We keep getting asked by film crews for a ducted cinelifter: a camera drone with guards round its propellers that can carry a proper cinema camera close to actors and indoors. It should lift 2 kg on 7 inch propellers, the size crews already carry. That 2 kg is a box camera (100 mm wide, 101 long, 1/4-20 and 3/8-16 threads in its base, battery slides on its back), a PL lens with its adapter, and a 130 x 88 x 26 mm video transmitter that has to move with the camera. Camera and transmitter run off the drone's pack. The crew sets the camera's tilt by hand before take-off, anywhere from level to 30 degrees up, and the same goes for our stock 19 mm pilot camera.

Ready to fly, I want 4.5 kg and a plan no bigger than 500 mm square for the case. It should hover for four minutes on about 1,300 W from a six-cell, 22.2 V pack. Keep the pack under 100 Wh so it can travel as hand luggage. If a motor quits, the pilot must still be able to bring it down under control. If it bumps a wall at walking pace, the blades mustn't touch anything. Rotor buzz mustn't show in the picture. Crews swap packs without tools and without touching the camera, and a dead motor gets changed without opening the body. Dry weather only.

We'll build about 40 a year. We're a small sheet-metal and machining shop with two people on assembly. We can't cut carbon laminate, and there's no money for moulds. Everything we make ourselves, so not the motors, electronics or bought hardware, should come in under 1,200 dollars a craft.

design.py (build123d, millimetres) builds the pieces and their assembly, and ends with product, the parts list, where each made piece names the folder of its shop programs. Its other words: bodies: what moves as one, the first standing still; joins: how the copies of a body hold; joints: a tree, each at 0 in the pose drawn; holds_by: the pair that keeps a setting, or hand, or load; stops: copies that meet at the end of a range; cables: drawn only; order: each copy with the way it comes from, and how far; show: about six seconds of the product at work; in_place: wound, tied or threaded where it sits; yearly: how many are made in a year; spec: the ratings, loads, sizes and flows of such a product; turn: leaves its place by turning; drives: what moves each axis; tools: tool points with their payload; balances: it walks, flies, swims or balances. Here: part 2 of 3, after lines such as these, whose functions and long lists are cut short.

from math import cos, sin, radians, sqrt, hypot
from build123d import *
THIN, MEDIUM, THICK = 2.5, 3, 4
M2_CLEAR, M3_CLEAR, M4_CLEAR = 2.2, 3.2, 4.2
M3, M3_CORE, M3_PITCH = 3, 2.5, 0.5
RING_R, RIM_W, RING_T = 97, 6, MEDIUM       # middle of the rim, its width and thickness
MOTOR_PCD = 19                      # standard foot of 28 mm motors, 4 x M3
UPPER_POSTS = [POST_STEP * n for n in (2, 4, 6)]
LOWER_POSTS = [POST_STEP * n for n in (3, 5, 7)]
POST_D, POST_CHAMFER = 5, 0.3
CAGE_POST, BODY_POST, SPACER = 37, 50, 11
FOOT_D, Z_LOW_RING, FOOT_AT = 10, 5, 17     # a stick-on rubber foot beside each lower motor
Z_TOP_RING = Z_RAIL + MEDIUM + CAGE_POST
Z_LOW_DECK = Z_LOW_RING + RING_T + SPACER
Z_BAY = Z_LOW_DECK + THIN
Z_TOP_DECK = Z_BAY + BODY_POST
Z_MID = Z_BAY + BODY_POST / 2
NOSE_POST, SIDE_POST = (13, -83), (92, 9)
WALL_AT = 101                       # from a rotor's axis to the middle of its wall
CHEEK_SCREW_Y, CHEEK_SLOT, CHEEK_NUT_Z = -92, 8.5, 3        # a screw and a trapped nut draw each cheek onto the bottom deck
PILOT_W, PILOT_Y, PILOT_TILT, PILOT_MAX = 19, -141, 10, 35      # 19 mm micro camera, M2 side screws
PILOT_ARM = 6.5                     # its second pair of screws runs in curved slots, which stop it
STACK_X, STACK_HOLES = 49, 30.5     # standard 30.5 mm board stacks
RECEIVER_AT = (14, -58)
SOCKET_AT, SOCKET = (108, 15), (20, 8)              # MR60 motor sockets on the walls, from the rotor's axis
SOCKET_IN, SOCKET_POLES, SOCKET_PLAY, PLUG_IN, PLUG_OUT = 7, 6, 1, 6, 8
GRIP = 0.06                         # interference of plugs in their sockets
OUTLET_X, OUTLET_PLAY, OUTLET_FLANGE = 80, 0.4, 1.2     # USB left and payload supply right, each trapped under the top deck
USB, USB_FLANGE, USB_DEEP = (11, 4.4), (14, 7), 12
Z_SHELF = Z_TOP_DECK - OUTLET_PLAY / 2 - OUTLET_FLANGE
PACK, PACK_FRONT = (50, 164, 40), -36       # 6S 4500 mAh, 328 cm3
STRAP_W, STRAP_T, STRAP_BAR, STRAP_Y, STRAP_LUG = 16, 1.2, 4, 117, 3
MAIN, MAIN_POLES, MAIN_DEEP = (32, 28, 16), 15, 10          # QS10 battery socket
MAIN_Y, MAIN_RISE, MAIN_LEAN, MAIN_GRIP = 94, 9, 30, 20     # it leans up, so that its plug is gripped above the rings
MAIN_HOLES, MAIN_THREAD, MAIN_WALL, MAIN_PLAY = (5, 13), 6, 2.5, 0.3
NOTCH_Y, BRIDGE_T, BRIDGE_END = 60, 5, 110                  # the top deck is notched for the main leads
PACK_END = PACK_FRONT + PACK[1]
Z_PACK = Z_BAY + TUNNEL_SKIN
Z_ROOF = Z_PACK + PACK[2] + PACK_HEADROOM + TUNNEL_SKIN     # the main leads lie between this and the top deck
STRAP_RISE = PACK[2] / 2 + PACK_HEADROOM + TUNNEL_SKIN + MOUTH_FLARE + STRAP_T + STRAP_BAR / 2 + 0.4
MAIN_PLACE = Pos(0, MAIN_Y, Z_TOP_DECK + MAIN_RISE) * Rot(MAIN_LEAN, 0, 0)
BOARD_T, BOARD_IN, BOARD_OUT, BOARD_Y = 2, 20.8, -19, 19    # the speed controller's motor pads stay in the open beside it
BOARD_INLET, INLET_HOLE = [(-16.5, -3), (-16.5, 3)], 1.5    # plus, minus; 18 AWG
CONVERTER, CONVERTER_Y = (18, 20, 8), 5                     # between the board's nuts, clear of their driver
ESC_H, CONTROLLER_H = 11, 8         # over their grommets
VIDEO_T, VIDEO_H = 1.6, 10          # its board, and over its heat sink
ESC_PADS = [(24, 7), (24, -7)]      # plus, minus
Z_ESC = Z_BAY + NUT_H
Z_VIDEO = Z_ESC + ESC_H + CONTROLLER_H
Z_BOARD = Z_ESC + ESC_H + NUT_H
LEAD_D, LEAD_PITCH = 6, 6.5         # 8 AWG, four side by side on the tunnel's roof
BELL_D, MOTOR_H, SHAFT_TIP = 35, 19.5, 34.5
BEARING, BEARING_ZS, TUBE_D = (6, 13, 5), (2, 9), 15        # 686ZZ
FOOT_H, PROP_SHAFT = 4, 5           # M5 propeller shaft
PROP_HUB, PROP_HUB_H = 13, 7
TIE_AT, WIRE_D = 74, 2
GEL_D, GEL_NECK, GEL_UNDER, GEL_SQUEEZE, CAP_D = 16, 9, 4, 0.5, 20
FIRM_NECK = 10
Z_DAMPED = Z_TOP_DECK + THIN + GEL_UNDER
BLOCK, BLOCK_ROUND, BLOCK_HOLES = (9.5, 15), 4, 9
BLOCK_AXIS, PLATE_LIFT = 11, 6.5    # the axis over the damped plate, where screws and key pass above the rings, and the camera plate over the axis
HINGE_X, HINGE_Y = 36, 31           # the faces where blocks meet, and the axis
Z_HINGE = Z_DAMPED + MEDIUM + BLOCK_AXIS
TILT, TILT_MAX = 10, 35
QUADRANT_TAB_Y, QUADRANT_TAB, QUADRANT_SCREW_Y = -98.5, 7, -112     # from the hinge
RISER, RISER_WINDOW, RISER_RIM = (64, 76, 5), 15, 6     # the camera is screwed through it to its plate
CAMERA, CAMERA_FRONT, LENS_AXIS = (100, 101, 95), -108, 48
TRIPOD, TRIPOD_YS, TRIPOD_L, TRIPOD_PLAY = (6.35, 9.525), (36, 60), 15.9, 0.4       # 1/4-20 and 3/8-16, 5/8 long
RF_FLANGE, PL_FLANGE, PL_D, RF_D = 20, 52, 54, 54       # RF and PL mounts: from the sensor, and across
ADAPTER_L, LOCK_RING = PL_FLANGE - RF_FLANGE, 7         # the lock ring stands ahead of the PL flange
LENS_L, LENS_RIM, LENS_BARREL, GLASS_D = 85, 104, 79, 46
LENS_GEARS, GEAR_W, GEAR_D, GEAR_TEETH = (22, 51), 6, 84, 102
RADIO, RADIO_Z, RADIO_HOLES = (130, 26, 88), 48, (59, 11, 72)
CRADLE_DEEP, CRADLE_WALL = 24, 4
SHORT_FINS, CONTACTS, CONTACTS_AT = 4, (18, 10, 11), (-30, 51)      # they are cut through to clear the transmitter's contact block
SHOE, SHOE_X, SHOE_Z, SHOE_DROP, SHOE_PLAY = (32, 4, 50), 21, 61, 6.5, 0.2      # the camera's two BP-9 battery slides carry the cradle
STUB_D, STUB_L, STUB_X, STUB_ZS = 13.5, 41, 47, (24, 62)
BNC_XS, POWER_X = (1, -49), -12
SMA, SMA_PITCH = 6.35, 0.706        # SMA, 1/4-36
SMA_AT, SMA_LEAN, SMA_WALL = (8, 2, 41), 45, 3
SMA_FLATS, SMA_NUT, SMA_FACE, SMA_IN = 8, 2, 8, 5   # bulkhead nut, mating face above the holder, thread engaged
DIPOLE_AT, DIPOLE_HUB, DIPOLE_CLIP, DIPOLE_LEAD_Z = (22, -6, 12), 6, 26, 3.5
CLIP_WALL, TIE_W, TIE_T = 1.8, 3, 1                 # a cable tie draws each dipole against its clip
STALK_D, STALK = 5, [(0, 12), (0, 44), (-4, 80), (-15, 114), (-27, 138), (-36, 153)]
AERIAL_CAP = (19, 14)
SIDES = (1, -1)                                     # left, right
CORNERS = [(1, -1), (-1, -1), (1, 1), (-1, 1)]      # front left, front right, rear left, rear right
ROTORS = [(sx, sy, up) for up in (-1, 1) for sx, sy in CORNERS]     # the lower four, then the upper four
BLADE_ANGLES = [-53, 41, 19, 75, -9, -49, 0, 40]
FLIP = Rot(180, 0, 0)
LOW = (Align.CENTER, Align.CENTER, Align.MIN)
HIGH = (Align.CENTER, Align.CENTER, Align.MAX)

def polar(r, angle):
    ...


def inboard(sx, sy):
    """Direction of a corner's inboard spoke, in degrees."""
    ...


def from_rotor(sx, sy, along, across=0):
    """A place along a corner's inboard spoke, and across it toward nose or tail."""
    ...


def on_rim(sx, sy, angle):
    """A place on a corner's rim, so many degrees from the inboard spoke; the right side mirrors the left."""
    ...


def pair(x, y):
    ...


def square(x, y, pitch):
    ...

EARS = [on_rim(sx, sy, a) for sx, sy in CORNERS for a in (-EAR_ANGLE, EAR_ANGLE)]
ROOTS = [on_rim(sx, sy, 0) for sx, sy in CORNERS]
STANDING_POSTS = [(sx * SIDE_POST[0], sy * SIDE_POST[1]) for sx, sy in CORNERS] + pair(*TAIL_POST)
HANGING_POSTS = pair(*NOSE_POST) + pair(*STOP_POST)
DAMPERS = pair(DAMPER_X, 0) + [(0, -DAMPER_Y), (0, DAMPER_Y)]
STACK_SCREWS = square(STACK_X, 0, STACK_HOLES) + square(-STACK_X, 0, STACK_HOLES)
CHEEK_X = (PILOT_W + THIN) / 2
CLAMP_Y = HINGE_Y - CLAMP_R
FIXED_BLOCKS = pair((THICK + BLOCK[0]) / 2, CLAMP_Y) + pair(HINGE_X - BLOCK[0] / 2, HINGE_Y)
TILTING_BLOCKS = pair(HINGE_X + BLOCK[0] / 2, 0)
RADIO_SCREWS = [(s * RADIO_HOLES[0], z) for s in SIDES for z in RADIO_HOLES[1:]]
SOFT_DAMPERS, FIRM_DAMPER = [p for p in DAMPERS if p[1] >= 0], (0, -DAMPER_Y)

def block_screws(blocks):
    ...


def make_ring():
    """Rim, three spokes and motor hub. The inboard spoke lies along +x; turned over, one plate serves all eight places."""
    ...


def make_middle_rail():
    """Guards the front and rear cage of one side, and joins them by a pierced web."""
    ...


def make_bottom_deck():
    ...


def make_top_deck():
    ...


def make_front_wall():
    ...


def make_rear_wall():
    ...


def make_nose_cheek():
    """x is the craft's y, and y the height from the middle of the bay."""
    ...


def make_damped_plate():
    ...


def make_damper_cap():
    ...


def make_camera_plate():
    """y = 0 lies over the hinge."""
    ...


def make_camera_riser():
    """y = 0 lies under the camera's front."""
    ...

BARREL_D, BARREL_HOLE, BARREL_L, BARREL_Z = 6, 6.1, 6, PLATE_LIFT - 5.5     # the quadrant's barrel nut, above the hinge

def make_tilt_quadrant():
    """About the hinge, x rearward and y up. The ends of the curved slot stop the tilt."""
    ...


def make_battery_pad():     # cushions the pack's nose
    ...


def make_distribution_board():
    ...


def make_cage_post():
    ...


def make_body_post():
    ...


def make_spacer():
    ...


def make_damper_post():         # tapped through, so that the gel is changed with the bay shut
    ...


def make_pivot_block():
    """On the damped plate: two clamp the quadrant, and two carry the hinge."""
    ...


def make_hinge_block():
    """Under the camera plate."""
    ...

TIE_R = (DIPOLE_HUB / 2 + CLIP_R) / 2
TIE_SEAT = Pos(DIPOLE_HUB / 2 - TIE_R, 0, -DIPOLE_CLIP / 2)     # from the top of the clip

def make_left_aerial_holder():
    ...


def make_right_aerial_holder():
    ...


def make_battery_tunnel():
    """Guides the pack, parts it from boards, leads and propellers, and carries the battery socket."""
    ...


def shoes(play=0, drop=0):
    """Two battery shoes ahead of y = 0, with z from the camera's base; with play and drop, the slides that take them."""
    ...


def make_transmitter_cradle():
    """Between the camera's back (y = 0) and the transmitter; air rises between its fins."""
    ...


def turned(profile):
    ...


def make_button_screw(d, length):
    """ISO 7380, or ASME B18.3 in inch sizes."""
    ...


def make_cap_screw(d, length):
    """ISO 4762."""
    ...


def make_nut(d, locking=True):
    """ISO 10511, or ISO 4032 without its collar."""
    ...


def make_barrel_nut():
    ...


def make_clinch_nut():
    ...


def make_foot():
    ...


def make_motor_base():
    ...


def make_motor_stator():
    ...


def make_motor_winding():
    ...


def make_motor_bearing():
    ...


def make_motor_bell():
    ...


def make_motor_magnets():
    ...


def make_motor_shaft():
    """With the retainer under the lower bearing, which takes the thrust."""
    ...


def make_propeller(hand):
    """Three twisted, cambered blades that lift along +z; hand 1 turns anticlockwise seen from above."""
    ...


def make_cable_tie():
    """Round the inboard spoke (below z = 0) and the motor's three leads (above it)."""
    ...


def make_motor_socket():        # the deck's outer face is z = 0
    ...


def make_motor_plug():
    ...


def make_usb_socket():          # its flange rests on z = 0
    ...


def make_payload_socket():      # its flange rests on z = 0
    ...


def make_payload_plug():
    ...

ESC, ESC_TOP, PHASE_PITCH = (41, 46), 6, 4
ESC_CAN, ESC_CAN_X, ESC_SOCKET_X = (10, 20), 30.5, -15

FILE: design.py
def make_speed_controller():    # supply pads and capacitor on the tab at +x, six motor pads along each end
    with BuildPart() as esc:
        with BuildSketch(Plane.XY.offset(ESC_TOP)):
            RectangleRounded(*ESC, 5)
            Polygon((0, -12), (27, -12), (35, -4), (35, 4), (27, 12), (0, 12), align=None)
        extrude(amount=-BOARD_T)
        for z in (ESC_TOP + 0.5, ESC_TOP - BOARD_T - 0.5):      # 24 MOSFETs
            with Locations((2, 0, z)), GridLocations(6.5, 8, 4, 3):
                Box(5, 6, 1)
        with Locations((0, 0, ESC_TOP)):
            with GridLocations(PHASE_PITCH, ESC[1] - 4, 6, 2):
                Box(3, 4, 0.4, align=LOW)
            with Locations(*ESC_PADS):
                Box(6, 8, 0.4, align=LOW)
            with Locations((ESC_CAN_X, 0)):
                Cylinder(ESC_CAN[0] / 2, ESC_CAN[1], align=LOW)
            with Locations((ESC_SOCKET_X + 2, 0)):
                Box(4, 10, 3, align=LOW)
        with Locations(*square(0, 0, STACK_HOLES)):             # silicone grommets
            Cylinder(3, ESC_H, align=LOW)
            Cylinder(M3_CLEAR / 2, ESC_H, align=LOW, mode=Mode.SUBTRACT)
    return esc.part


CONTROLLER, CONTROLLER_TOP = 36, 4.6


def make_flight_controller():
    with BuildPart() as controller:
        with BuildSketch(Plane.XY.offset(CONTROLLER_TOP)):
            RectangleRounded(CONTROLLER, CONTROLLER, 3)
        extrude(amount=-BOARD_T)
        with Locations((0, 0, CONTROLLER_TOP)):
            Box(12, 12, 1.4, align=LOW)                         # processor
            with Locations((0, 10), (9, 6)):                    # gyro, barometer
                Box(3, 3, 1, align=LOW)
            with Locations((ESC_SOCKET_X + 2, 6), (ESC_SOCKET_X + 2, -6)):      # two controller sockets
                Box(4, 9, 3, align=LOW)
            with Locations((-6, -15.5), (6, -15.5), (0, 15.5)):     # receiver, video and USB sockets
                Box(8, 5, 3, align=LOW)
        with Locations(*square(0, 0, STACK_HOLES)):
            Cylinder(3, CONTROLLER_H, align=LOW)
            Cylinder(M3_CLEAR / 2, CONTROLLER_H, align=LOW, mode=Mode.SUBTRACT)
    return controller.part


VIDEO, RECEIVER = 36, (11, 16, 4)


def make_video_unit():
    with BuildPart() as unit:
        with BuildSketch():
            RectangleRounded(VIDEO, VIDEO, 2)
            with Locations(*square(0, 0, STACK_HOLES)):
                Circle(M3_CLEAR / 2, mode=Mode.SUBTRACT)
        extrude(amount=VIDEO_H)
        with Locations(*[(x, y, VIDEO_T) for x, y in square(0, 0, STACK_HOLES)]):       # room for the nuts
            Box(10, 10, VIDEO_H, align=LOW, mode=Mode.SUBTRACT)
        with Locations((0, 0, VIDEO_H)), GridLocations(4, 0, 5, 1):
            Box(2, VIDEO, 4, mode=Mode.SUBTRACT)
    return unit.part


def make_receiver():
    with BuildPart() as receiver:
        Box(*RECEIVER, align=LOW)
        fillet(receiver.edges().filter_by(Axis.Z), 1)
    return receiver.part


def make_converter():
    with BuildPart() as converter:
        Box(*CONVERTER, align=LOW)
    return converter.part


PILOT_BACK, PILOT_LENS = 11, 11
PILOT_HOLES = [(0, 0), polar(PILOT_ARM, PILOT_MAX / 2 - 90)]     # y and z on the camera's sides


def make_pilot_camera():
    """About its side screws, looking along +z."""
    with BuildPart() as camera:
        with BuildSketch(Plane.XY.offset(-PILOT_BACK)):
            RectangleRounded(PILOT_W, PILOT_W, 3)
        extrude(amount=PILOT_BACK + 4)
        Cylinder(PILOT_W / 2 - 0.3, PILOT_LENS, align=LOW)
        with Locations((0, 0, PILOT_LENS)):
            Cylinder(8, 0.6, align=HIGH, mode=Mode.SUBTRACT)
            Cylinder(6, 2, align=HIGH, mode=Mode.SUBTRACT)
        with Locations(*[Pos(s * PILOT_W / 2, y, z) * Rot(0, s * 90, 0) for y, z in PILOT_HOLES for s in SIDES]):
            Cylinder(1, 4, align=HIGH, mode=Mode.SUBTRACT)
    return camera.part


def make_front_glass(d, rise):
    with BuildPart() as glass:
        with BuildSketch(Plane.XZ):
            with BuildLine():
                Polyline((0, 1 + rise), (0, 0), (d / 2, 0), (d / 2, 1))
                TangentArc((0, 1 + rise), (d / 2, 1), tangent=(1, 0))
            make_face()
        revolve(axis=Axis.Z)
    return glass.part


def make_battery():
    with BuildPart() as pack:
        Box(*PACK, align=LOW)
        fillet(pack.edges().filter_by(Axis.Y), 2)
    return pack.part


def make_battery_strap():       # doubled, from bar to bar across the pack's tail, about the pack's middle
    corner = PACK[2] / 2
    with BuildPart() as strap:
        with BuildSketch(Plane.YZ):
            Polygon((PACK_END, 0), (PACK_END + 2 * STRAP_T, 0), (PACK_END + 2 * STRAP_T, corner + 2), (STRAP_Y + 1, STRAP_RISE + 2),
                    (STRAP_Y, STRAP_RISE), (PACK_END, corner), align=None)
            with Locations((STRAP_Y, STRAP_RISE)):
                Circle(STRAP_BAR / 2 + STRAP_T)
                Circle(STRAP_BAR / 2, mode=Mode.SUBTRACT)
            mirror(about=Plane.XZ)
        extrude(amount=STRAP_W / 2, both=True)
    return strap.part


def make_battery_socket():      # its solder cups on y = 0
    with BuildPart() as socket:
        Box(*MAIN, align=(Align.CENTER, Align.MIN, Align.CENTER))
        chamfer(socket.edges().filter_by(Axis.Y).group_by(Axis.Z)[0], 2)
        with Locations((0, MAIN[1], 0)):
            Box(MAIN[0] - 4, 2 * MAIN_DEEP, MAIN[2] - 4, mode=Mode.SUBTRACT)
        with Locations(*[(0, y, MAIN[2] / 2) for y in MAIN_HOLES]):
            Cylinder(M3 / 2, MAIN_THREAD, align=HIGH, mode=Mode.SUBTRACT)
    return socket.part


def make_battery_plug():
    with BuildPart() as plug:
        Box(MAIN[0], MAIN_GRIP, MAIN[2], align=(Align.CENTER, Align.MIN, Align.CENTER))
        chamfer(plug.edges().filter_by(Axis.Y).group_by(Axis.Z)[0], 2)
        Box(MAIN[0] - 4 + GRIP, 2 * MAIN_DEEP, MAIN[2] - 4 + GRIP)
    return plug.part


def make_aerial_socket():
    with BuildPart() as socket:
        with BuildSketch(Plane.XY.offset(-SMA_WALL)):
            RegularPolygon(SMA_FLATS / 2, 6, major_radius=False)
        extrude(amount=-2.5)
        with Locations((0, 0, -SMA_WALL)):
            Cylinder(SMA / 2, SMA_WALL + SMA_FACE, align=LOW)
            Cylinder(1.5, 6, align=HIGH)
    return socket.part


def make_bulkhead_nut():
    with BuildPart() as nut:
        with BuildSketch():
            RegularPolygon(SMA_FLATS / 2, 6, major_radius=False)
            Circle(SMA / 2, mode=Mode.SUBTRACT)
        extrude(amount=SMA_NUT)
    return nut.part


def make_aerial_nut():
    """It seats on the socket's mating face."""
    mouth = SMA_FACE - SMA_IN
    with BuildPart() as nut:
        with BuildSketch(Plane.XY.offset(mouth)):
            RegularPolygon(SMA_FLATS / 2, 6, major_radius=False)
        extrude(amount=7)
        with Locations((0, 0, mouth)):
            Cylinder(3.2, STALK[0][1] - mouth, align=LOW)
            Cylinder(SMA / 2, SMA_IN, align=LOW, mode=Mode.SUBTRACT)
    return nut.part


STALK_LEAN = -32    # of the cap, from the connector's axis


def make_aerial_stalk():
    with BuildPart() as stalk:
        with BuildLine(Plane.XZ):
            Spline(*STALK, tangents=[(0, 1), polar(1, 90 - STALK_LEAN)])
        with BuildSketch(Plane.XY.offset(STALK[0][1])):
            Circle(STALK_D / 2)
        sweep()
        with Locations((0, 0, STALK[0][1])):        # heat-shrink sleeve
            Cylinder(STALK_D / 2 + 1, 28, align=LOW)
    return stalk.part


def make_aerial_cap():
    r, high = AERIAL_CAP[0] / 2, AERIAL_CAP[1]
    return turned([(0, 0), (3.5, 0), (3.5, 1), (r - 1, 1), (r, 2), (r, high - 2), (r + 0.4, high - 2), (r + 0.4, high - 0.6), (r - 0.4, high), (0, high)])


def make_dipole():
    """Its hub's collar rests on z = 0."""
    r = DIPOLE_HUB / 2
    with BuildPart() as dipole:
        with BuildSketch(Plane.XZ):
            Polygon((0, -DIPOLE_CLIP - 30), (1.4, -DIPOLE_CLIP - 30), (1.4, -DIPOLE_CLIP - 18), (1, -DIPOLE_CLIP - 18), (1, -DIPOLE_CLIP - 4),
                    (r, -DIPOLE_CLIP - 1), (r, 0), (r + 1.3, 0), (r + 1.3, 3), (1.5, 8), (0, 8), align=None)
        revolve(axis=Axis.Z)
        with Locations(Pos(0, 0, 6) * Rot(0, 8, 0)):
            Cylinder(1.1, 42, align=LOW)
            with Locations((0, 0, 41)):
                Cylinder(1.9, 18, align=LOW)
    return dipole.part


def make_dipole_tie():
    with BuildPart() as tie:
        with BuildSketch():
            Circle(TIE_R + TIE_T)
            with Locations((TIE_R + 2, 0)):
                Rectangle(3, 4.5)
            Circle(TIE_R, mode=Mode.SUBTRACT)
        extrude(amount=TIE_W / 2, both=True)
    return tie.part


def make_gel_bushing(neck):
    return turned([(POST_D / 2, 0), (GEL_D / 2, 0), (GEL_D / 2, GEL_UNDER), (neck / 2, GEL_UNDER),
                   (neck / 2, GEL_UNDER + MEDIUM), (POST_D / 2, GEL_UNDER + MEDIUM)])


def make_gel_ring():
    """Drawn at its free height; the cap squeezes it."""
    high = SPACER - GEL_UNDER - MEDIUM + GEL_SQUEEZE
    return turned([(POST_D / 2, 0), (GEL_D / 2, 0), (GEL_D / 2, high), (POST_D / 2, high)])


# ================================================================ bought: payload
BAYONET_TURN = 30
RF_LUGS, PL_LUGS, BNC_LUGS = (RF_D, 3, 8, 1.5), (PL_D, 4, 10, 2), (9.6, 2, 1.6, 0.8)    # barrel, count, width, how far they stand out


def lugs(bayonet, z, slots=0):
    """A bayonet's lugs from z upward; or, with slots (signed, along z), the way that they go in and turn."""
    d, count, wide, out = bayonet
    play = 0.4 if slots else 0
    with BuildPart() as part:
        with BuildSketch(Plane.XY.offset(z)):
            for turn in range(0, BAYONET_TURN + 1, 5) if slots else [0]:
                with PolarLocations(d / 2, count, turn):
                    Rectangle(2 * out + play, wide + play)
            Circle(d / 2 + out + play / 2, mode=Mode.INTERSECT)
        extrude(amount=1.6)
        if slots:
            with BuildSketch(Plane.XY.offset(z + 0.8)), PolarLocations(d / 2, count, BAYONET_TURN):
                Rectangle(2 * out + play, wide + play)
            extrude(amount=slots)
    return part.part


SCREEN, SCREEN_Y = (66, 50, 1), 70
CAMERA_SCREWS = [(6, 89), (13, 89), (6, 6), (13, 6), (94, 6), (94, 11)]


def make_cinema_camera():
    """A box camera: its base on z = 0 and its front on y = 0."""
    (wide, long, high), bayonet, slides = CAMERA, lugs(RF_LUGS, -5, slots=6), shoes(SHOE_PLAY, SHOE_DROP)
    with BuildPart() as camera:
        Box(wide / 2, long, high, align=(Align.MIN,) * 3)
        chamfer(camera.faces().sort_by(Axis.X)[-1].edges(), 2.5)
        with BuildSketch(Plane.XZ):                     # waist of the front edge
            Polygon((wide / 2 + 1, 12), (wide / 2 + 1, high - 8), (wide / 2 - 7, high - 18), (wide / 2 - 7, 22), align=None)
        extrude(amount=-4, mode=Mode.SUBTRACT)
        flank, panel = Plane.YZ.offset(wide / 2), Plane.YZ.offset(wide / 2 + 2)
        with BuildSketch(flank):                        # raised side panel
            with Locations((59, 53.5)):
                RectangleRounded(78, 73, 4)
        extrude(amount=2, taper=40)
        with BuildSketch(panel):                        # grille recess, and the seam of the media door
            with Locations((78.5, 52)):
                RectangleRounded(32, 64, 2)
                RectangleRounded(30.4, 62.4, 1.2, mode=Mode.SUBTRACT)
            with Locations((44.5, 47)):
                RectangleRounded(30, 54, 2)
            with Locations((74, 51)):
                RectangleRounded(9, 13, 2)
        extrude(amount=-0.8, mode=Mode.SUBTRACT)
        with BuildSketch(panel):                        # ribs of the media door
            with Locations((78.5, 52)), GridLocations(0, 5, 1, 12):
                Rectangle(27, 0.8)
        extrude(amount=-0.4, mode=Mode.SUBTRACT)
        with BuildSketch(panel):                        # grille
            with Locations(*[(35 + 6.3 * i, 23.5 + 5.8 * j + 2.9 * (i % 2)) for i in range(4) for j in range(9 - i % 2)]):
                Rectangle(5, 3.6)
        extrude(amount=-4, mode=Mode.SUBTRACT)
        with BuildSketch(flank):                        # grip ribs, corner screws and lamp
            with Locations((12, 52)), GridLocations(0, 5, 1, 13):
                Rectangle(12, 1)
            with Locations(*CAMERA_SCREWS):
                Circle(2.4)
                Circle(1.9, mode=Mode.SUBTRACT)
                RegularPolygon(1, 6)
            with Locations((66, 9)):
                Circle(1.5)
        extrude(amount=-0.8, mode=Mode.SUBTRACT)
        with BuildSketch(flank):                        # power and record buttons
            with Locations((32, 9.5), (46, 9.5)):
                Circle(3.6)
        extrude(amount=1)
        with Locations(*[(41, y, high) for y in (14, 32)]):     # accessory holes
            Cylinder(2.6, 5, align=HIGH, mode=Mode.SUBTRACT)
        mirror(about=Plane.YZ)
        with Locations((0, SCREEN_Y, high)):
            Box(*SCREEN, align=HIGH, mode=Mode.SUBTRACT)
        with Locations(Pos(0, 0, LENS_AXIS) * Rot(90, 0, 0)):   # RF mount
            Cylinder(RF_D / 2, 6, align=HIGH, mode=Mode.SUBTRACT)
            add(bayonet, mode=Mode.SUBTRACT)
        for y, d in zip(TRIPOD_YS, TRIPOD):
            with Locations((0, y)):
                Cylinder(d / 2, 9, align=LOW, mode=Mode.SUBTRACT)
        with Locations((0, long)):                      # battery slides
            add(slides, mode=Mode.SUBTRACT)
    return camera.part


def make_camera_screen():
    with BuildPart() as screen:
        Box(*SCREEN, align=HIGH)
    return screen.part


WHEEL_AT, WHEEL_D, KNOB_AT, PIN_AT = (15, 19), 90, (51, 3), (43, -8)


def make_filter_adapter():
    """RF to PL, with a wheel of neutral filters; it looks along +z."""
    rear, front = lugs(RF_LUGS, -5), lugs(PL_LUGS, -5, slots=6)
    with BuildPart() as adapter:
        Cylinder(RF_D / 2, 6, align=HIGH)
        add(rear)
        Cylinder(36, 10, align=LOW)
        with BuildSketch(Plane.XY.offset(9)):           # filter wheel, with its notched rim
            with Locations(WHEEL_AT):
                Circle(WHEEL_D / 2)
                with PolarLocations(WHEEL_D / 2, 22, -10, 170):
                    Rectangle(2, 2, mode=Mode.SUBTRACT)
        extrude(amount=12)
        with BuildSketch(Plane.XY.offset(21)) as ribs:  # slanted ribs of its cover
            with Locations(Pos(*WHEEL_AT) * Rot(0, 0, 25)), GridLocations(5.5, 0, 15, 1):
                Rectangle(0.8, WHEEL_D)
            with Locations(WHEEL_AT):
                Circle(WHEEL_D / 2 - 4, mode=Mode.INTERSECT)
        extrude(amount=-0.5, mode=Mode.SUBTRACT)
        with BuildSketch(Plane.XY.offset(8)):           # housing
            Circle(41)
            Polygon((0, 0), (0, -41), (34, -38), (56, -4), (56, 6), align=None)
        extrude(amount=17)
        with Locations((*PIN_AT, 25)):                  # the lock ring's stop pin
            Cylinder(1.2, 3, align=LOW)
        with BuildSketch(Plane.XY.offset(ADAPTER_L + LOCK_RING - 10)):      # PL lock ring, with knurled lobes
            Circle(40.5)
            for start in range(-8, 352, 45):
                with PolarLocations(41.5, 4, start, 20):
                    Rectangle(4, 2.4)
        extrude(amount=10)
        Cylinder(37, ADAPTER_L, align=LOW)
        with Locations((0, 0, ADAPTER_L)):
            Cylinder(36.3, LOCK_RING, align=LOW, mode=Mode.SUBTRACT)
            Cylinder(PL_D / 2, 8, align=HIGH, mode=Mode.SUBTRACT)
            add(front, mode=Mode.SUBTRACT)
    return adapter.part


def make_adapter_knob():
    with BuildPart() as knob:
        with BuildSketch():
            Circle(5.3)
            with PolarLocations(5.3, 20):
                Rectangle(0.8, 0.8, 45, mode=Mode.SUBTRACT)
        extrude(amount=5)
    return knob.part


GLASS_Z, SCALE_ZS, TICKS, TICK_STEP = 73, (35, 42), 9, 12


def make_lens():
    """A 12 mm cine prime on its PL flange, looking along +z."""
    r, rim, bayonet = LENS_BARREL / 2, LENS_RIM / 2, lugs(PL_LUGS, -5)
    with BuildPart() as lens:
        with BuildSketch(Plane.XZ):
            Polygon((0, -8), (PL_D / 2, -8), (PL_D / 2, 0), (36, 0), (36, 13), (r, 15), (r, 39), (r - 0.6, 39), (r - 0.6, 40), (r, 40),
                    (r, 69), (rim - 1, LENS_L - 6), (rim, LENS_L - 5), (rim, LENS_L - 0.8), (rim - 0.8, LENS_L), (rim - 2.5, LENS_L),
                    (rim - 3, LENS_L - 2.5), (31, 77), (30.5, 75), (27, 75.5), (26.5, 74.5), (25, 74.5), (24.5, 75.4), (GLASS_D / 2 - 1, 75.2),
                    (GLASS_D / 2 - 1, GLASS_Z + 1.7), (GLASS_D / 2, GLASS_Z + 1), (GLASS_D / 2, GLASS_Z), (0, GLASS_Z), align=None)
        revolve(axis=Axis.Z)
        add(bayonet)
        with BuildSketch(*[Plane.XY.offset(z) for z in LENS_GEARS]):    # iris and focus gears, module 0.8
            Polygon(*[polar(GEAR_D / 2 - drop, 360 * (n + step) / GEAR_TEETH) for n in range(GEAR_TEETH)
                      for step, drop in ((0, 1.8), (0.35, 0), (0.6, 0))], align=None)
        extrude(amount=GEAR_W)
        with BuildSketch(*[Plane.XY.offset(z) for z in SCALE_ZS]), PolarLocations(r, TICKS, -TICK_STEP * (TICKS // 2), TICK_STEP * TICKS):
            Rectangle(0.6, 0.5)                         # ticks of the iris and focus scales
        extrude(amount=3, mode=Mode.SUBTRACT)
    return lens.part


def stub_seats():
    """Where the transmitter's stub aerials screw on."""
    wide, deep, high = RADIO
    return [Pos(STUB_X, deep / 2, high), Pos(STUB_X, deep / 2, 0) * FLIP] + [Pos(wide / 2, deep / 2, z) * Rot(0, 90, 0) for z in STUB_ZS]


def bnc_seats():
    return [Pos(x, RADIO[1] / 2, RADIO[2]) * Rot(0, 0, a) for x, a in zip(BNC_XS, (0, -110))]


def make_transmitter():
    """Its front on y = 0 and its lower edge on z = 0."""
    (wide, deep, high), bayonet = RADIO, lugs(BNC_LUGS, 7)
    with BuildPart() as radio:
        with BuildSketch(Plane.XZ):
            RectangleRounded(wide, high, 7, align=(Align.CENTER, Align.MIN))
        extrude(amount=-deep)
        chamfer(radio.faces().filter_by(Axis.Y).edges(), 1.5)
        with BuildSketch(Plane.XZ):                     # grooves in the front
            with Locations((0, 78.5)), GridLocations(0, 6, 1, 2):
                Rectangle(wide - 26, 1)
            with Locations((0, 42)), GridLocations(108, 6, 2, 8):
                Rectangle(14, 2)
        extrude(amount=-1, mode=Mode.SUBTRACT)
        with BuildSketch(Plane.XZ), Locations(CONTACTS_AT):
            Rectangle(CONTACTS[0], CONTACTS[2])
        extrude(amount=CONTACTS[1])
        with BuildSketch(Plane.XZ.offset(CONTACTS[1])), Locations(CONTACTS_AT):     # four contacts and two keyways
            with Locations((-5.5, 0)), GridLocations(3.3, 4.3, 2, 2):
                Circle(1.1)
            with Locations((3.5, 0)), GridLocations(0, 5, 1, 2):
                Rectangle(8, 3)
        extrude(amount=-1.5, mode=Mode.SUBTRACT)
        with BuildSketch(Plane.YZ.offset(wide / 2)), Locations((deep / 2, sum(STUB_ZS) / 2)):       # the vent's rim
            RectangleRounded(16, 20, 3)
        extrude(amount=0.6)
        with Locations((wide / 2, deep / 2, sum(STUB_ZS) / 2)):     # side vent
            for z in (-6, -2, 2, 6):
                with Locations((0, 0, z)):
                    Box(4, 12, 2.5, mode=Mode.SUBTRACT)
        with Locations(*stub_seats()):
            Cylinder(SMA / 2, 6, align=LOW)
        with Locations(*bnc_seats()):
            Cylinder(BNC_LUGS[0] / 2, 12, align=LOW)
            add(bayonet)
        with Locations((POWER_X, deep - 4.5, high)):
            Cylinder(3, 6, align=HIGH, mode=Mode.SUBTRACT)
        with BuildSketch(Plane.XZ):
            with Locations(*RADIO_SCREWS):
                Circle(M3 / 2)
        extrude(amount=-8, mode=Mode.SUBTRACT)
    return radio.part


def make_spare_socket():
    return turned([(0, 0), (4.5, 0), (4.5, 8), (3.3, 8), (3.3, 2), (0, 2)])


def make_stub_aerial():
    r = STUB_D / 2
    return turned([(SMA / 2, 0), (r - 1.7, 0), (r - 1.5, 3), (r, 9), (r, 10), (r - 0.4, 10.3), (r, 10.6), (r, STUB_L - 2), (r - 1.5, STUB_L),
                   (0, STUB_L), (0, 7), (SMA / 2, 7)])


BNC_H, BNC_BOOT = 23, 24


def make_video_plug():
    """A right-angled 75 ohm BNC plug; its cable leaves along -x."""
    bore, bayonet = BNC_LUGS[0] / 2, lugs(BNC_LUGS, 7, slots=-8)
    with BuildPart() as plug:
        with BuildSketch(Plane.XZ):
            Polygon((bore, 0), (6.3, 0), (6.3, 6), (7.2, 6), (7.2, 12), (5, 13.5), (5, 19), (0, 19), (0, 12), (bore, 12), align=None)
        revolve(axis=Axis.Z)
        with Locations((0, 0, BNC_H)):
            Box(12, 12, 13)
        chamfer(plug.edges().filter_by(GeomType.LINE).filter_by(lambda e: e.center().Z > BNC_H - 1), 1.2)
        with BuildSketch(Plane.XY.offset(6)), PolarLocations(7.2, 24):      # knurl of the locking ring
            Rectangle(0.6, 0.6, 45)
        extrude(amount=7, mode=Mode.SUBTRACT)
        add(bayonet, mode=Mode.SUBTRACT)
    return plug.part


def make_plug_boot():
    return turned([(0, 6), (5, 6), (5, 14), (4.2, 15), (3.2, BNC_BOOT), (0, BNC_BOOT)])


def make_power_plug():
    return turned([(0, -6), (3 + GRIP / 2, -6), (3 + GRIP / 2, 0), (4.3, 0), (4.3, 9), (2.6, 13), (0, 13)])


# ================================================================ places
def outward(x, y, z, way):
    """At that place, with +z up (1) or down (-1)."""
    return Pos(x, y, z) * (Location() if way > 0 else FLIP)


def level(up, height):
    """So far above the bay's middle for the upper half, or below it for the lower."""
    return Z_MID + up * height


RING_IN, RING_OUT = Z_TOP_RING - Z_MID, Z_TOP_RING + RING_T - Z_MID
DECK_IN, DECK_OUT = BODY_POST / 2, BODY_POST / 2 + THIN


def motor_seat(sx, sy, up):
    return Pos(*from_rotor(sx, sy, 0), level(up, RING_IN)) * Rot(0, 0, inboard(sx, sy)) * outward(0, 0, 0, -up)


def ring_place(sx, sy, up):
    return Pos(*from_rotor(sx, sy, 0), level(up, RING_IN + RING_T / 2)) * Rot(0, 0, inboard(sx, sy)) * outward(0, 0, 0, sx * up) * Pos(0, 0, -RING_T / 2)


def hand(sx, sy, up):
    """1 if that rotor turns anticlockwise seen from above: diagonal corners alike, and each pair opposed."""
    return -sx * sy * up


def socket_place(sx, sy, up):
    return Pos(*from_rotor(sx, sy, *SOCKET_AT), level(up, DECK_OUT)) * Rot(0, 0, inboard(sx, sy)) * outward(0, 0, 0, up)


def upright(origin, along):
    """A plate of the thin sheet stood on edge about that point, its x along that direction."""
    return Location(Plane(origin, x_dir=along, z_dir=Vector(along).cross(Vector(0, 0, 1)))) * Pos(0, 0, -THIN / 2)


def wall_place(sx, sy):
    return upright((*from_rotor(sx, sy, WALL_AT), Z_MID), (-sx, sy, 0))


def holder_place(side):
    return Pos(side * SIDE_POST[0], 0, Z_BAY)


def sma_place(side):
    return holder_place(side) * Pos(side * SMA_AT[0], *SMA_AT[1:]) * Rot(0, 0, 90 - 90 * side) * Rot(0, SMA_LEAN, 0)


def dipole_place(side):
    return holder_place(side) * Pos(side * DIPOLE_AT[0], DIPOLE_AT[1], DIPOLE_AT[2] + DIPOLE_CLIP) * Rot(0, 0, 90 - 90 * side)


MOTORS = [motor_seat(*r) for r in ROTORS]
PROPELLERS = [Pos(*from_rotor(sx, sy, 0), level(up, RING_IN - MOTOR_H - PROP_HUB_H / 2) - PROP_HUB_H / 2) * Rot(0, 0, angle)
              for (sx, sy, up), angle in zip(ROTORS, BLADE_ANGLES)]
CAGE_POSTS = [(*on_rim(sx, sy, a), up) for sx, sy, up in ROTORS for a in (UPPER_POSTS if up > 0 else LOWER_POSTS)]
FORWARD = Rot(90, 0, 0)                                 # +z toward the nose
TILTED = Pos(0, HINGE_Y, Z_HINGE) * Rot(-TILT, 0, 0)    # all that tilts, about the hinge
ON_PLATE = TILTED * Pos(0, 0, PLATE_LIFT + MEDIUM)
CAMERA_PLACE = ON_PLATE * Pos(0, CAMERA_FRONT, RISER[2])
ADAPTER_PLACE = CAMERA_PLACE * Pos(0, 0, LENS_AXIS) * FORWARD
LENS_PLACE = ADAPTER_PLACE * Pos(0, 0, ADAPTER_L)
CRADLE_PLACE = CAMERA_PLACE * Pos(0, CAMERA[1], RADIO_Z)
RADIO_PLACE = CRADLE_PLACE * Pos(0, CRADLE_DEEP, 0)
BNC_PLACES = [RADIO_PLACE * seat for seat in bnc_seats()]
POWER_PLACE = RADIO_PLACE * Pos(POWER_X, RADIO[1] - 4.5, RADIO[2])
PILOT_PLACE = Pos(0, PILOT_Y, Z_MID) * Rot(-PILOT_TILT, 0, 0) * FORWARD
ESC_PLACES = [Pos(s * STACK_X, 0, Z_ESC) * Rot(0, 0, 90 - 90 * s) for s in SIDES]
CONTROLLER_PLACE = Pos(STACK_X, 0, Z_ESC + ESC_H)
BOARD_PLACE = Pos(-STACK_X, 0, Z_BOARD)
VIDEO_PLACE = Pos(STACK_X, 0, Z_VIDEO)
PLUG_PLACE = MAIN_PLACE * Pos(0, MAIN[1], 0)
CLAMP_HALF = THICK / 2 + BLOCK[0]


def sideways(x, y, z, side):
    return Pos(x, y, z) * Rot(0, side * 90, 0)


if __name__ == "__main__":
    ring, rail, cage_post, body_post, spacer = make_ring(), make_middle_rail(), make_cage_post(), make_body_post(), make_spacer()
    front_wall, rear_wall, cheek, cap, block = make_front_wall(), make_rear_wall(), make_nose_cheek(), make_damper_cap(), make_pivot_block()
    base, stator, winding, bearing = make_motor_base(), make_motor_stator(), make_motor_winding(), make_motor_bearing()
    bell, magnets, shaft, tie = make_motor_bell(), make_motor_magnets(), make_motor_shaft(), make_cable_tie()
    anticlockwise, clockwise = make_propeller(1), make_propeller(-1)
    m3x6, m3x8, m3x10, m3x18, m3x22, m3x25, m3x30 = (make_button_screw(3, length) for length in (6, 8, 10, 18, 22, 25, 30))
    m2x6, cap_m3x10, m4x25 = make_cap_screw(2, 6), make_cap_screw(3, 10), make_cap_screw(4, 25)
    plain_nut, m3_nut, m4_nut, m5_nut = make_nut(3, False), make_nut(3), make_nut(4), make_nut(5)

    socket, plug, esc, clinch_nut, foot = make_motor_socket(), make_motor_plug(), make_speed_controller(), make_clinch_nut(), make_foot()
    gel, gel_ring, dipole, stub = make_gel_bushing(GEL_NECK), make_gel_ring(), make_dipole(), make_stub_aerial()
    sma_socket, sma_nut, stalk, aerial_cap = make_aerial_socket(), make_aerial_nut(), make_aerial_stalk(), make_aerial_cap()
    bnc, boot, spare, hinge_block = make_video_plug(), make_plug_boot(), make_spare_socket(), make_hinge_block()
    damper_post, bulkhead_nut, dipole_tie = make_damper_post(), make_bulkhead_nut(), make_dipole_tie()
    assembly = Compound(children=[
        Pos(0, 0, Z_LOW_DECK) * make_bottom_deck(),  # Bottom deck-1
        Pos(0, 0, Z_TOP_DECK) * make_top_deck(),  # Top deck-1
        *[ring_place(*r) * ring for r in ROTORS],  # Ring
        *[Pos(0, 0, Z_MID) * Rot(0, 90 - 90 * s, 0) * Pos(0, 0, -MEDIUM / 2) * rail for s in SIDES],  # Middle rail
        *[outward(x, y, level(up, MEDIUM / 2), up) * cage_post for x, y, up in CAGE_POSTS],  # Cage post
        *[outward(x, y, level(up, RING_OUT), up) * m3x10 for x, y, up in CAGE_POSTS],  # Ring screw
        *[outward(x, y, level(-up, MEDIUM / 2), -up) * m3x8 for x, y, up in CAGE_POSTS],  # Rail screw
        *[Pos(x, y, Z_BAY) * body_post for x, y in ROOTS + STANDING_POSTS + HANGING_POSTS],  # Body post
        *[outward(x, y, level(up, DECK_OUT), up) * m3x8 for up in (-1, 1) for x, y in STANDING_POSTS + HANGING_POSTS],  # Deck screw
        *[outward(x, y, level(up, DECK_OUT), up) * spacer for up in (-1, 1) for x, y in EARS + ROOTS],  # Spacer
        *[Pos(x, y, Z_TOP_DECK + THIN) * damper_post for x, y in DAMPERS],  # Damper post
        *[outward(x, y, Z_LOW_RING, -1) * m3x18 for x, y in EARS],  # Lower ear screw
        *[Pos(x, y, Z_BAY) * clinch_nut for x, y in EARS],  # Clinch nut
        *[outward(x, y, Z_TOP_DECK, -1) * m3x22 for x, y in EARS],  # Ear screw
        *[Pos(x, y, Z_TOP_RING + RING_T) * m3_nut for x, y in EARS],  # Ear nut
        *[outward(x, y, level(up, RING_OUT), up) * m3x22 for up in (-1, 1) for x, y in ROOTS],  # Root screw
        *[wall_place(s, -1) * front_wall for s in SIDES],  # Front wall
        *[wall_place(s, 1) * rear_wall for s in SIDES],  # Rear wall
        *[upright((s * CHEEK_X, 0, Z_MID), (0, 1, 0)) * cheek for s in SIDES],  # Nose cheek
        *[outward(x, y, Z_LOW_DECK, -1) * m3x10 for x, y in pair(CHEEK_X, CHEEK_SCREW_Y)],  # Cheek screw
        *[Pos(x, y, Z_BAY + CHEEK_NUT_Z) * plain_nut for x, y in pair(CHEEK_X, CHEEK_SCREW_Y)],  # Cheek nut
        *[m * base for m in MOTORS],  # Motor base
        *[m * stator for m in MOTORS],  # Motor stator
        *[m * winding for m in MOTORS],  # Motor winding
        *[m * Pos(0, 0, z) * bearing for m in MOTORS for z in BEARING_ZS],  # Motor bearing
        *[m * bell for m in MOTORS],  # Motor bell
        *[m * magnets for m in MOTORS],  # Motor magnets
        *[m * shaft for m in MOTORS],  # Motor shaft
        *[m * outward(*polar(MOTOR_PCD / 2, a), -RING_T, -1) * m3x6 for m in MOTORS for a in range(45, 360, 90)],  # Motor screw
        *[m * Pos(FOOT_AT, 0, -RING_T) * foot for m in MOTORS[:4]],  # Foot
        *[p * anticlockwise for p, r in zip(PROPELLERS, ROTORS) if hand(*r) > 0],  # Propeller CCW
        *[p * clockwise for p, r in zip(PROPELLERS, ROTORS) if hand(*r) < 0],  # Propeller CW
        *[m * Pos(0, 0, MOTOR_H + PROP_HUB_H) * m5_nut for m in MOTORS],  # Propeller nut
        *[m * Pos(TIE_AT, 0, 0) * tie for m in MOTORS],  # Cable tie
        *[socket_place(*r) * socket for r in ROTORS],  # Motor socket
        *[socket_place(*r) * plug for r in ROTORS],  # Motor plug
        Pos(OUTLET_X, 0, Z_SHELF) * make_usb_socket(),  # USB socket-1
        Pos(-OUTLET_X, 0, Z_SHELF) * make_payload_socket(),  # Payload socket-1
        Pos(-OUTLET_X, 0, Z_TOP_DECK + THIN) * make_payload_plug(),  # Payload plug-1
        *[outward(x, y, Z_LOW_DECK, -1) * m3x30 for x, y in STACK_SCREWS[:4]],  # Left stack screw
        *[outward(x, y, Z_LOW_DECK, -1) * m3x25 for x, y in STACK_SCREWS[4:]],  # Right stack screw
        *[Pos(x, y, Z_BAY) * plain_nut for x, y in STACK_SCREWS],  # Stack nut
        *[Pos(x, y, Z_ESC + ESC_H) * plain_nut for x, y in STACK_SCREWS[4:]],  # Stack nut
        *[Pos(x, y, Z_VIDEO + VIDEO_T if x > 0 else Z_BOARD + BOARD_T) * m3_nut for x, y in STACK_SCREWS],  # Stack lock nut
        *[p * esc for p in ESC_PLACES],  # Speed controller
        CONTROLLER_PLACE * make_flight_controller(),  # Flight controller-1
        BOARD_PLACE * make_distribution_board(),  # Distribution board-1
        BOARD_PLACE * Pos(0, CONVERTER_Y, BOARD_T) * make_converter(),  # Converter-1
        VIDEO_PLACE * make_video_unit(),  # Video unit-1
        Pos(*RECEIVER_AT, Z_BAY) * make_receiver(),  # Receiver-1
        PILOT_PLACE * make_pilot_camera(),  # Pilot camera-1
        PILOT_PLACE * Pos(0, 0, PILOT_LENS - 2) * make_front_glass(12, 1.2),  # Pilot camera glass-1
        *[PILOT_PLACE * sideways(s * (PILOT_W / 2 + THIN), y, z, s) * m2x6 for s in SIDES for y, z in PILOT_HOLES],  # Pilot camera screw
        make_battery_tunnel(),  # Battery tunnel-1
        Pos(0, PACK_FRONT, Z_PACK + PACK[2] / 2) * FORWARD * make_battery_pad(),  # Battery pad-1
        Pos(0, PACK_FRONT + PACK[1] / 2, Z_PACK) * make_battery(),  # Battery-1
        Pos(0, 0, Z_PACK + PACK[2] / 2) * make_battery_strap(),  # Battery strap-1
        MAIN_PLACE * make_battery_socket(),  # Battery socket-1
        PLUG_PLACE * make_battery_plug(),  # Battery plug-1
        *[MAIN_PLACE * Pos(0, y, MAIN[2] / 2 + MAIN_WALL) * m3x8 for y in MAIN_HOLES],  # Socket screw
        holder_place(1) * make_left_aerial_holder(),  # Left aerial holder-1
        holder_place(-1) * make_right_aerial_holder(),  # Right aerial holder-1
        *[sma_place(s) * sma_socket for s in SIDES],  # Aerial socket
        *[sma_place(s) * bulkhead_nut for s in SIDES],  # Bulkhead nut
        *[sma_place(s) * sma_nut for s in SIDES],  # Aerial connector
        *[sma_place(s) * stalk for s in SIDES],  # Aerial stalk
        *[sma_place(s) * Pos(STALK[-1][0], 0, STALK[-1][1]) * Rot(0, STALK_LEAN, 0) * aerial_cap for s in SIDES],  # Aerial cap
        *[dipole_place(s) * dipole for s in SIDES],  # Dipole
        *[dipole_place(s) * TIE_SEAT * dipole_tie for s in SIDES],  # Dipole tie
        *[Pos(x, y, Z_TOP_DECK + THIN) * gel for x, y in SOFT_DAMPERS],  # Gel bushing
        *[Pos(x, y, Z_DAMPED + MEDIUM) * gel_ring for x, y in SOFT_DAMPERS],  # Gel ring
        Pos(*FIRM_DAMPER, Z_TOP_DECK + THIN) * make_gel_bushing(FIRM_NECK),  # Firm gel bushing-1
        Pos(*FIRM_DAMPER, Z_DAMPED + MEDIUM) * gel_ring,  # Firm gel ring-1
        *[Pos(x, y, Z_TOP_RING) * cap for x, y in DAMPERS],  # Damper cap
        *[Pos(x, y, Z_TOP_RING + THIN) * m3x6 for x, y in DAMPERS],  # Damper screw
        *[outward(x, y, Z_TOP_DECK, -1) * m3x6 for x, y in DAMPERS],  # Damper screw
        Pos(0, 0, Z_DAMPED) * make_damped_plate(),  # Damped plate-1
        *[Pos(x, y, Z_DAMPED + MEDIUM) * block for x, y in FIXED_BLOCKS],  # Pivot block
        *[TILTED * outward(x, y, PLATE_LIFT, -1) * hinge_block for x, y in TILTING_BLOCKS],  # Hinge block
        *[outward(x, y, Z_DAMPED, -1) * m3x8 for x, y in block_screws(FIXED_BLOCKS)],  # Block screw
        *[ON_PLATE * Pos(x, y) * m3x8 for x, y in block_screws(TILTING_BLOCKS)],  # Block screw
        *[sideways(s * (HINGE_X + BLOCK[0]), HINGE_Y, Z_HINGE, s) * m4x25 for s in SIDES],  # Hinge screw
        sideways(CLAMP_HALF, CLAMP_Y, Z_HINGE, 1) * make_cap_screw(4, 30),  # Clamp screw-1
        *[sideways(s * (HINGE_X - BLOCK[0]), HINGE_Y, Z_HINGE, -s) * m4_nut for s in SIDES],  # Tilt nut
        sideways(-CLAMP_HALF, CLAMP_Y, Z_HINGE, -1) * m4_nut,  # Tilt nut-3
        TILTED * Pos(0, 0, PLATE_LIFT) * make_camera_plate(),  # Camera plate-1
        TILTED * Location(Plane.YZ.offset(-THICK / 2)) * make_tilt_quadrant(),  # Tilt quadrant-1
        ON_PLATE * Pos(0, QUADRANT_SCREW_Y) * m3x10,  # Quadrant screw-1
        TILTED * Pos(0, QUADRANT_SCREW_Y, BARREL_Z) * make_barrel_nut(),  # Quadrant nut-1
        ON_PLATE * Pos(0, CAMERA_FRONT) * make_camera_riser(),  # Camera riser-1
        TILTED * outward(0, CAMERA_FRONT + TRIPOD_YS[0], PLATE_LIFT, -1) * make_button_screw(TRIPOD[0], TRIPOD_L),  # Small tripod screw-1
        TILTED * outward(0, CAMERA_FRONT + TRIPOD_YS[1], PLATE_LIFT, -1) * make_button_screw(TRIPOD[1], TRIPOD_L),  # Large tripod screw-1
        CAMERA_PLACE * make_cinema_camera(),  # Cinema camera-1
        CAMERA_PLACE * Pos(0, SCREEN_Y, CAMERA[2]) * make_camera_screen(),  # Camera screen-1
        ADAPTER_PLACE * make_filter_adapter(),  # Filter adapter-1
        ADAPTER_PLACE * Pos(*KNOB_AT, 25) * make_adapter_knob(),  # Adapter knob-1
        LENS_PLACE * make_lens(),  # Lens-1
        LENS_PLACE * Pos(0, 0, GLASS_Z) * make_front_glass(GLASS_D, 7),  # Lens glass-1
        CRADLE_PLACE * make_transmitter_cradle(),  # Transmitter cradle-1
        RADIO_PLACE * make_transmitter(),  # Transmitter-1
        *[RADIO_PLACE * Pos(x, RADIO[1] / 2, RADIO[2]) * spare for x in (23, 32.5)],  # Transmitter socket
        *[RADIO_PLACE * Pos(x, -CRADLE_WALL, z) * FORWARD * cap_m3x10 for x, z in RADIO_SCREWS],  # Transmitter screw
        *[RADIO_PLACE * seat * stub for seat in stub_seats()],  # Stub aerial
        *[p * bnc for p in BNC_PLACES],  # Video plug
        *[p * sideways(0, 0, BNC_H, -1) * boot for p in BNC_PLACES],  # Plug boot
        POWER_PLACE * make_power_plug(),  # Power plug-1
    ])

# ================================================================ product
ROTOR_NAMES = [f"{level_name} {corner} rotor" for level_name in ("lower", "upper") for corner in ("front left", "front right", "rear left", "rear right")]
UP, DOWN, AFT, AHEAD = (0, 0, 1), (0, 0, -1), (0, 1, 0), (0, -1, 0)
CARBON, BLACK, STEEL, ANODISED = "#242426 plastic", "black plastic", "stainless steel", "black anodised"


def named(piece, first, count=1):
    return [f"{piece}-{n}" for n in range(first, first + count)]


def of_rotor(piece, k, count=1):
    """The copies of a piece that belong to rotor k (0 to 7)."""
    return named(piece, k * count + 1, count)


def propeller(k):
    same = [n for n, r in enumerate(ROTORS) if hand(*r) == hand(*ROTORS[k])]
    return f"Propeller {'CCW' if hand(*ROTORS[k]) > 0 else 'CW'}-{same.index(k) + 1}"


def point(place, *p):
    return tuple((place * Pos(*p)).position)


def way(place, *d):
    return tuple((place * Pos(*d)).position - place.position)


def made(folder, material, finish):
    return {"folder": folder, "material": material, "finish": finish}


def bought(name, finish, material, grams, *threads, **more):
    return {"bought": name, "finish": finish, "material": material, "grams": grams, **({"threads": list(threads)} if threads else {}), **more}


def thread(d, pitch, start, end, male=False):
    return {"male": male, "d": d, "pitch": pitch, "from": start, "to": end}


def put(copies, side=UP, travel=40):
    return {"put": [copies] if isinstance(copies, str) else copies, "from": side, "travel": travel}


def twist(copies, place, way_round):
    """A bayonet: in along its axis, then turned until it clicks."""
    return {**put(copies, way(place, *UP)), "turn": {"at": point(place, 0, 0, 0), "axis": way(place, *UP), "angle": way_round * BAYONET_TURN}}


def lead(d, colour, *stops):
    return {"d": d, "finish": f"{colour} rubber", "through": [s if isinstance(s[0], str) else ("frame", *s) for s in stops]}


def on_payload(place, p, d):
    return "camera mount", point(place, *p), way(place, *d)


def drive_steps(k):
    """A ring with its motor, propeller and leads, built aside."""
    out, into = (0, 0, ROTORS[k][2]), (0, 0, -ROTORS[k][2])
    motor = [c for piece in ("base", "stator", "winding", "bell", "magnets", "shaft") for c in of_rotor(f"Motor {piece}", k)]
    steps = [put(of_rotor("Ring", k)), put(motor + of_rotor("Motor bearing", k, 2), into), put(of_rotor("Motor screw", k, 4), out),
             {"put": of_rotor("Cable tie", k), "in_place": "tied"}, put(propeller(k), into), put(of_rotor("Propeller nut", k), into)]
    if ROTORS[k][2] < 0:
        steps += [put(of_rotor("Cage post", k, 3), into), put(of_rotor("Ring screw", k, 3) + of_rotor("Foot", k) + of_rotor("Root screw", k), out),
                  put(f"Spacer-{k + 9}", into)]
    return {"group": f"drive {k + 1}", "steps": steps}


def lower_drive_steps(k):
    """The root screw pilots the drive and its post draws it up; each ear's spacer is held in place while its screw goes in."""
    steps, hub = [drive_steps(k), put(f"@drive {k + 1}", DOWN, 70), put(of_rotor("Body post", k), UP, 60)], Vector(from_rotor(*CORNERS[k], 0))
    for n in (2 * k, 2 * k + 1):
        steps += [{"put": [f"Spacer-{n + 1}"], "path": [tuple((hub - EARS[n]).normalized() * 15), (0, 0, -40)]}, put(f"Lower ear screw-{n + 1}", DOWN)]
    return steps


def upper_root_steps(k):
    """The spacer is held in place while its screw goes in."""
    aside = Vector(from_rotor(*CORNERS[k], RING_R - 14, -14)) - ROOTS[k]
    return [{"put": [f"Spacer-{k + 21}"], "path": [tuple(aside), (0, 0, 40)]}, put(f"Root screw-{k + 5}")]


def wall_steps(k):
    """A wall with the sockets of its corner's two motors, built aside; all wiring stays with the bottom deck."""
    inward = (-CORNERS[k][0], -CORNERS[k][1], 0)
    return {"group": f"wall {k + 1}", "steps": [put(WALLS[k]), put([f"Motor socket-{k + 1}", f"Motor socket-{k + 5}"], inward)]}


def phase_leads(sx, sy, up):
    """Three 18 AWG leads along the spoke to the plug, and three from the socket to the speed controller."""
    def at(along, across, height):
        return *from_rotor(sx, sy, along, across), level(up, height)

    inward, pad_z, leads = (-sx, -sy, 0), Z_ESC + ESC_TOP + 0.4 + WIRE_D / 2, []
    for n in (-1, 0, 1):
        beside, boot, pad_x = n * (WIRE_D + 0.1), SOCKET_AT[1] + 3 * n, STACK_X + PHASE_PITCH * (1.5 * up - n)
        flat = RING_IN - WIRE_D / 2 - 0.2
        leads.append(lead(WIRE_D, "black", (at(19, beside, RING_IN - FOOT_H / 2), inward), (at(35, beside, flat), inward),
                          (at(TIE_AT + 2, beside, flat), inward), (at(SOCKET_AT[0] - SOCKET[1] / 2, boot, DECK_OUT + PLUG_OUT / 2), inward)))
        x, y, z = at(SOCKET_AT[0], SOCKET_AT[1] + SOCKET_POLES * n, DECK_IN - SOCKET_IN)
        bend = ((x + sx * 2, y - sy * 7, z + 7), (sx * 0.3, -sy, 0)) if up < 0 else ((*from_rotor(sx, sy, WALL_AT + 3, 3.5 * n + 2), pad_z + 8), (sx * 0.5, -sy * 0.5, -1))
        leads.append(lead(WIRE_D, "black", ((x, y, z), (0, 0, -up)), bend, ((sx * pad_x, sy * (ESC[1] / 2 - 1), pad_z), (sx * 0.2, -sy, 0))))
    return leads


def esc_pad(side, pole, dx=0, dy=0):
    """The plus (0) or minus (1) pad of the left (1) or right (-1) speed controller, wherever that is turned."""
    x, y = ESC_PADS[pole]
    return point(ESC_PLACES[SIDES.index(side)], x + dx, y + dy * SIDES[pole], ESC_TOP)


def supply_leads():
    """Pack to plug in 6 AWG; from each cup of the socket, 8 AWG to each speed controller; from the right one, 18 AWG to the board."""
    z_duct, leads, downhill = (Z_ROOF + Z_TOP_DECK) / 2, [], way(MAIN_PLACE, *AHEAD)
    for pole, colour in enumerate(("red", "black")):
        x, tail = SIDES[pole] * MAIN_POLES / 2, -12.5 - 8 * pole
        leads.append(lead(7.5, colour, ((tail, PACK_END, Z_PACK + PACK[2] - 6), AFT), (((x + tail) / 2, PACK_END + 32, Z_TOP_RING), UP),
                          (point(PLUG_PLACE, x, MAIN_GRIP, 0), downhill)))
        for s in SIDES:
            px, py, pz = esc_pad(s, pole)
            lane = 2 if py > 0 else 1       # the outer lane turns off first, to the rear pad; the inner two cross behind the deck
            cup = point(MAIN_PLACE, x + s * LEAD_D / 2, 0, SIDES[pole] * (2 - lane) * LEAD_D / 2)
            leads.append(lead(LEAD_D, colour, (cup, downhill), ((s * lane * LEAD_PITCH, NOTCH_Y + 4, z_duct), AHEAD),
                              ((s * lane * LEAD_PITCH, py + 34, z_duct), AHEAD), ((s * 30, py + 5, z_duct), (s, -0.45, 0)),
                              ((px - s * 18, py, z_duct - 2), (s, 0, -0.15)), ((px, py, z_duct - 20), DOWN), ((px, py, pz), DOWN)))
        (px, py, pz), (bx, by, bz) = esc_pad(-1, pole, -2, -4), point(BOARD_PLACE, *BOARD_INLET[pole], BOARD_T)
        leads.append(lead(WIRE_D, colour, ((px, py, pz), UP), ((px, py, bz + 6), UP), ((bx, by, bz + 12), (1, 0, 0)), ((bx + 3, by, bz + 7), DOWN),
                          ((bx, by, bz), DOWN)))
    return leads


def signal_leads():
    z_fc, z_esc, z_video = Z_ESC + ESC_H + CONTROLLER_TOP + 1.5, Z_ESC + ESC_TOP + 1.5, Z_VIDEO + VIDEO_H - 3.5
    z_over, z_floor, z_hole, (rx, ry) = Z_ROOF + 1.2, Z_BAY + 0.8, Z_BAY + DIPOLE_LEAD_Z, RECEIVER_AT
    mouth, gap, front = STACK_X + ESC_SOCKET_X, STACK_X - 19.8, -CONTROLLER / 2
    x_way, leads = (1, 0, 0), []
    leads += [
        lead(1, "white", ((mouth, 6, z_fc), (-1, 0, 0)), ((gap, 4, (z_fc + z_esc) / 2), DOWN), ((mouth, 2, z_esc), x_way)),
        lead(1, "white", ((mouth, -6, z_fc), (-1, 0, 0)), ((gap, -8, z_video), UP), ((gap, -16, z_over - 4), UP), ((gap - 5, -18, z_over), (-1, 0, 0)),
             ((5 - gap, -19, z_over), (-1, 0, 0)), ((-gap, -23, z_over - 5), DOWN), ((-gap, -23, z_fc), DOWN), ((-gap, -15, z_esc + 1), AFT),
             ((-gap, -7, z_esc), AFT), ((-mouth, -2, z_esc), (-1, 0, 0))),
        lead(1.4, "black", ((STACK_X + 6, front, z_fc), AHEAD), ((STACK_X + 6, front - 6, (z_fc + z_video) / 2), UP), ((STACK_X + 6, front, z_video), AFT)),
        *[lead(1, colour, ((STACK_X - 8 + 1.2 * n, front, z_fc), AHEAD), ((gap, -41, z_fc + 1.2 * n), (-0.5, -1, 0)),
               ((rx + 2, ry + 4 - 1.2 * n, Z_BAY + RECEIVER[2]), DOWN)) for n, colour in enumerate(("red", "black", "white", "yellow"))],
        lead(1, "black", ((STACK_X, -front, z_fc), AFT), ((STACK_X + 9, 25, z_fc + 3), x_way), ((OUTLET_X - 2, 10, z_video + 4), (0.5, -0.8, 0.4)),
             ((OUTLET_X, 3, Z_TOP_DECK + THIN - USB_DEEP), UP)),
        lead(2, "black", ((STACK_X - 4, front, z_video), AHEAD), ((gap, -42, z_video), (-0.6, -1, 0)), ((12, -67, Z_MID), (-0.6, -1, 0)),
             ((6.5, NOSE_POST[1], Z_MID - 2), AHEAD), ("pilot camera", point(PILOT_PLACE, 3, 0, -PILOT_BACK), way(PILOT_PLACE, 0, 0, 1))),
    ]
    for s in SIDES:
        socket_end, (hx, hy, hz) = point(sma_place(s), 0, 0, -SMA_WALL - 6), point(dipole_place(s), 0, 0, -DIPOLE_CLIP - 2)
        z_can, y = Z_ESC + ESC_TOP + ESC_CAN[1] + 2, SMA_AT[1]
        start = ([((STACK_X + VIDEO / 2, y, z_video), x_way)] if s > 0 else
                 [((STACK_X - 9, front, z_video), AHEAD), ((gap + 3, -25, z_over - 8), UP), ((gap - 5, -22, z_over), (-1, 0, 0)),
                  ((5 - gap, -22, z_over), (-1, 0, 0)), ((-36, -14, z_over - 6), (-0.7, 0.7, -0.3)), ((-56, 0, z_can + 5), (-1, 0.1, -0.2))])
        leads.append(lead(1.4, "black", *start, ((s * OUTLET_X, y, z_can), (s, 0, 0)), (socket_end, (s, 0, 1))))
        start = [((rx + s * RECEIVER[0] / 2, ry + 5, Z_BAY + 2), (s, 0, 0))] + [((-16, ry + 6, z_floor), (-1, 0.2, 0))] * (s < 0)
        leads.append(lead(1.2, "black", *start, ((s * 30, -42, z_floor), (s * 0.6, 1, 0)), ((s * STACK_X, -13, z_floor), (s, 1, 0)),
                          ((s * 72, -2, z_hole - 1), (s, 0, 0.1)), ((s * 86, -2, z_hole), (s, 0, 0)), ((s * 99, -2, z_hole), (s, 0, 0)),
                          ((hx - s * 2, hy, hz), (s, -0.2, 0.3))))
    return leads
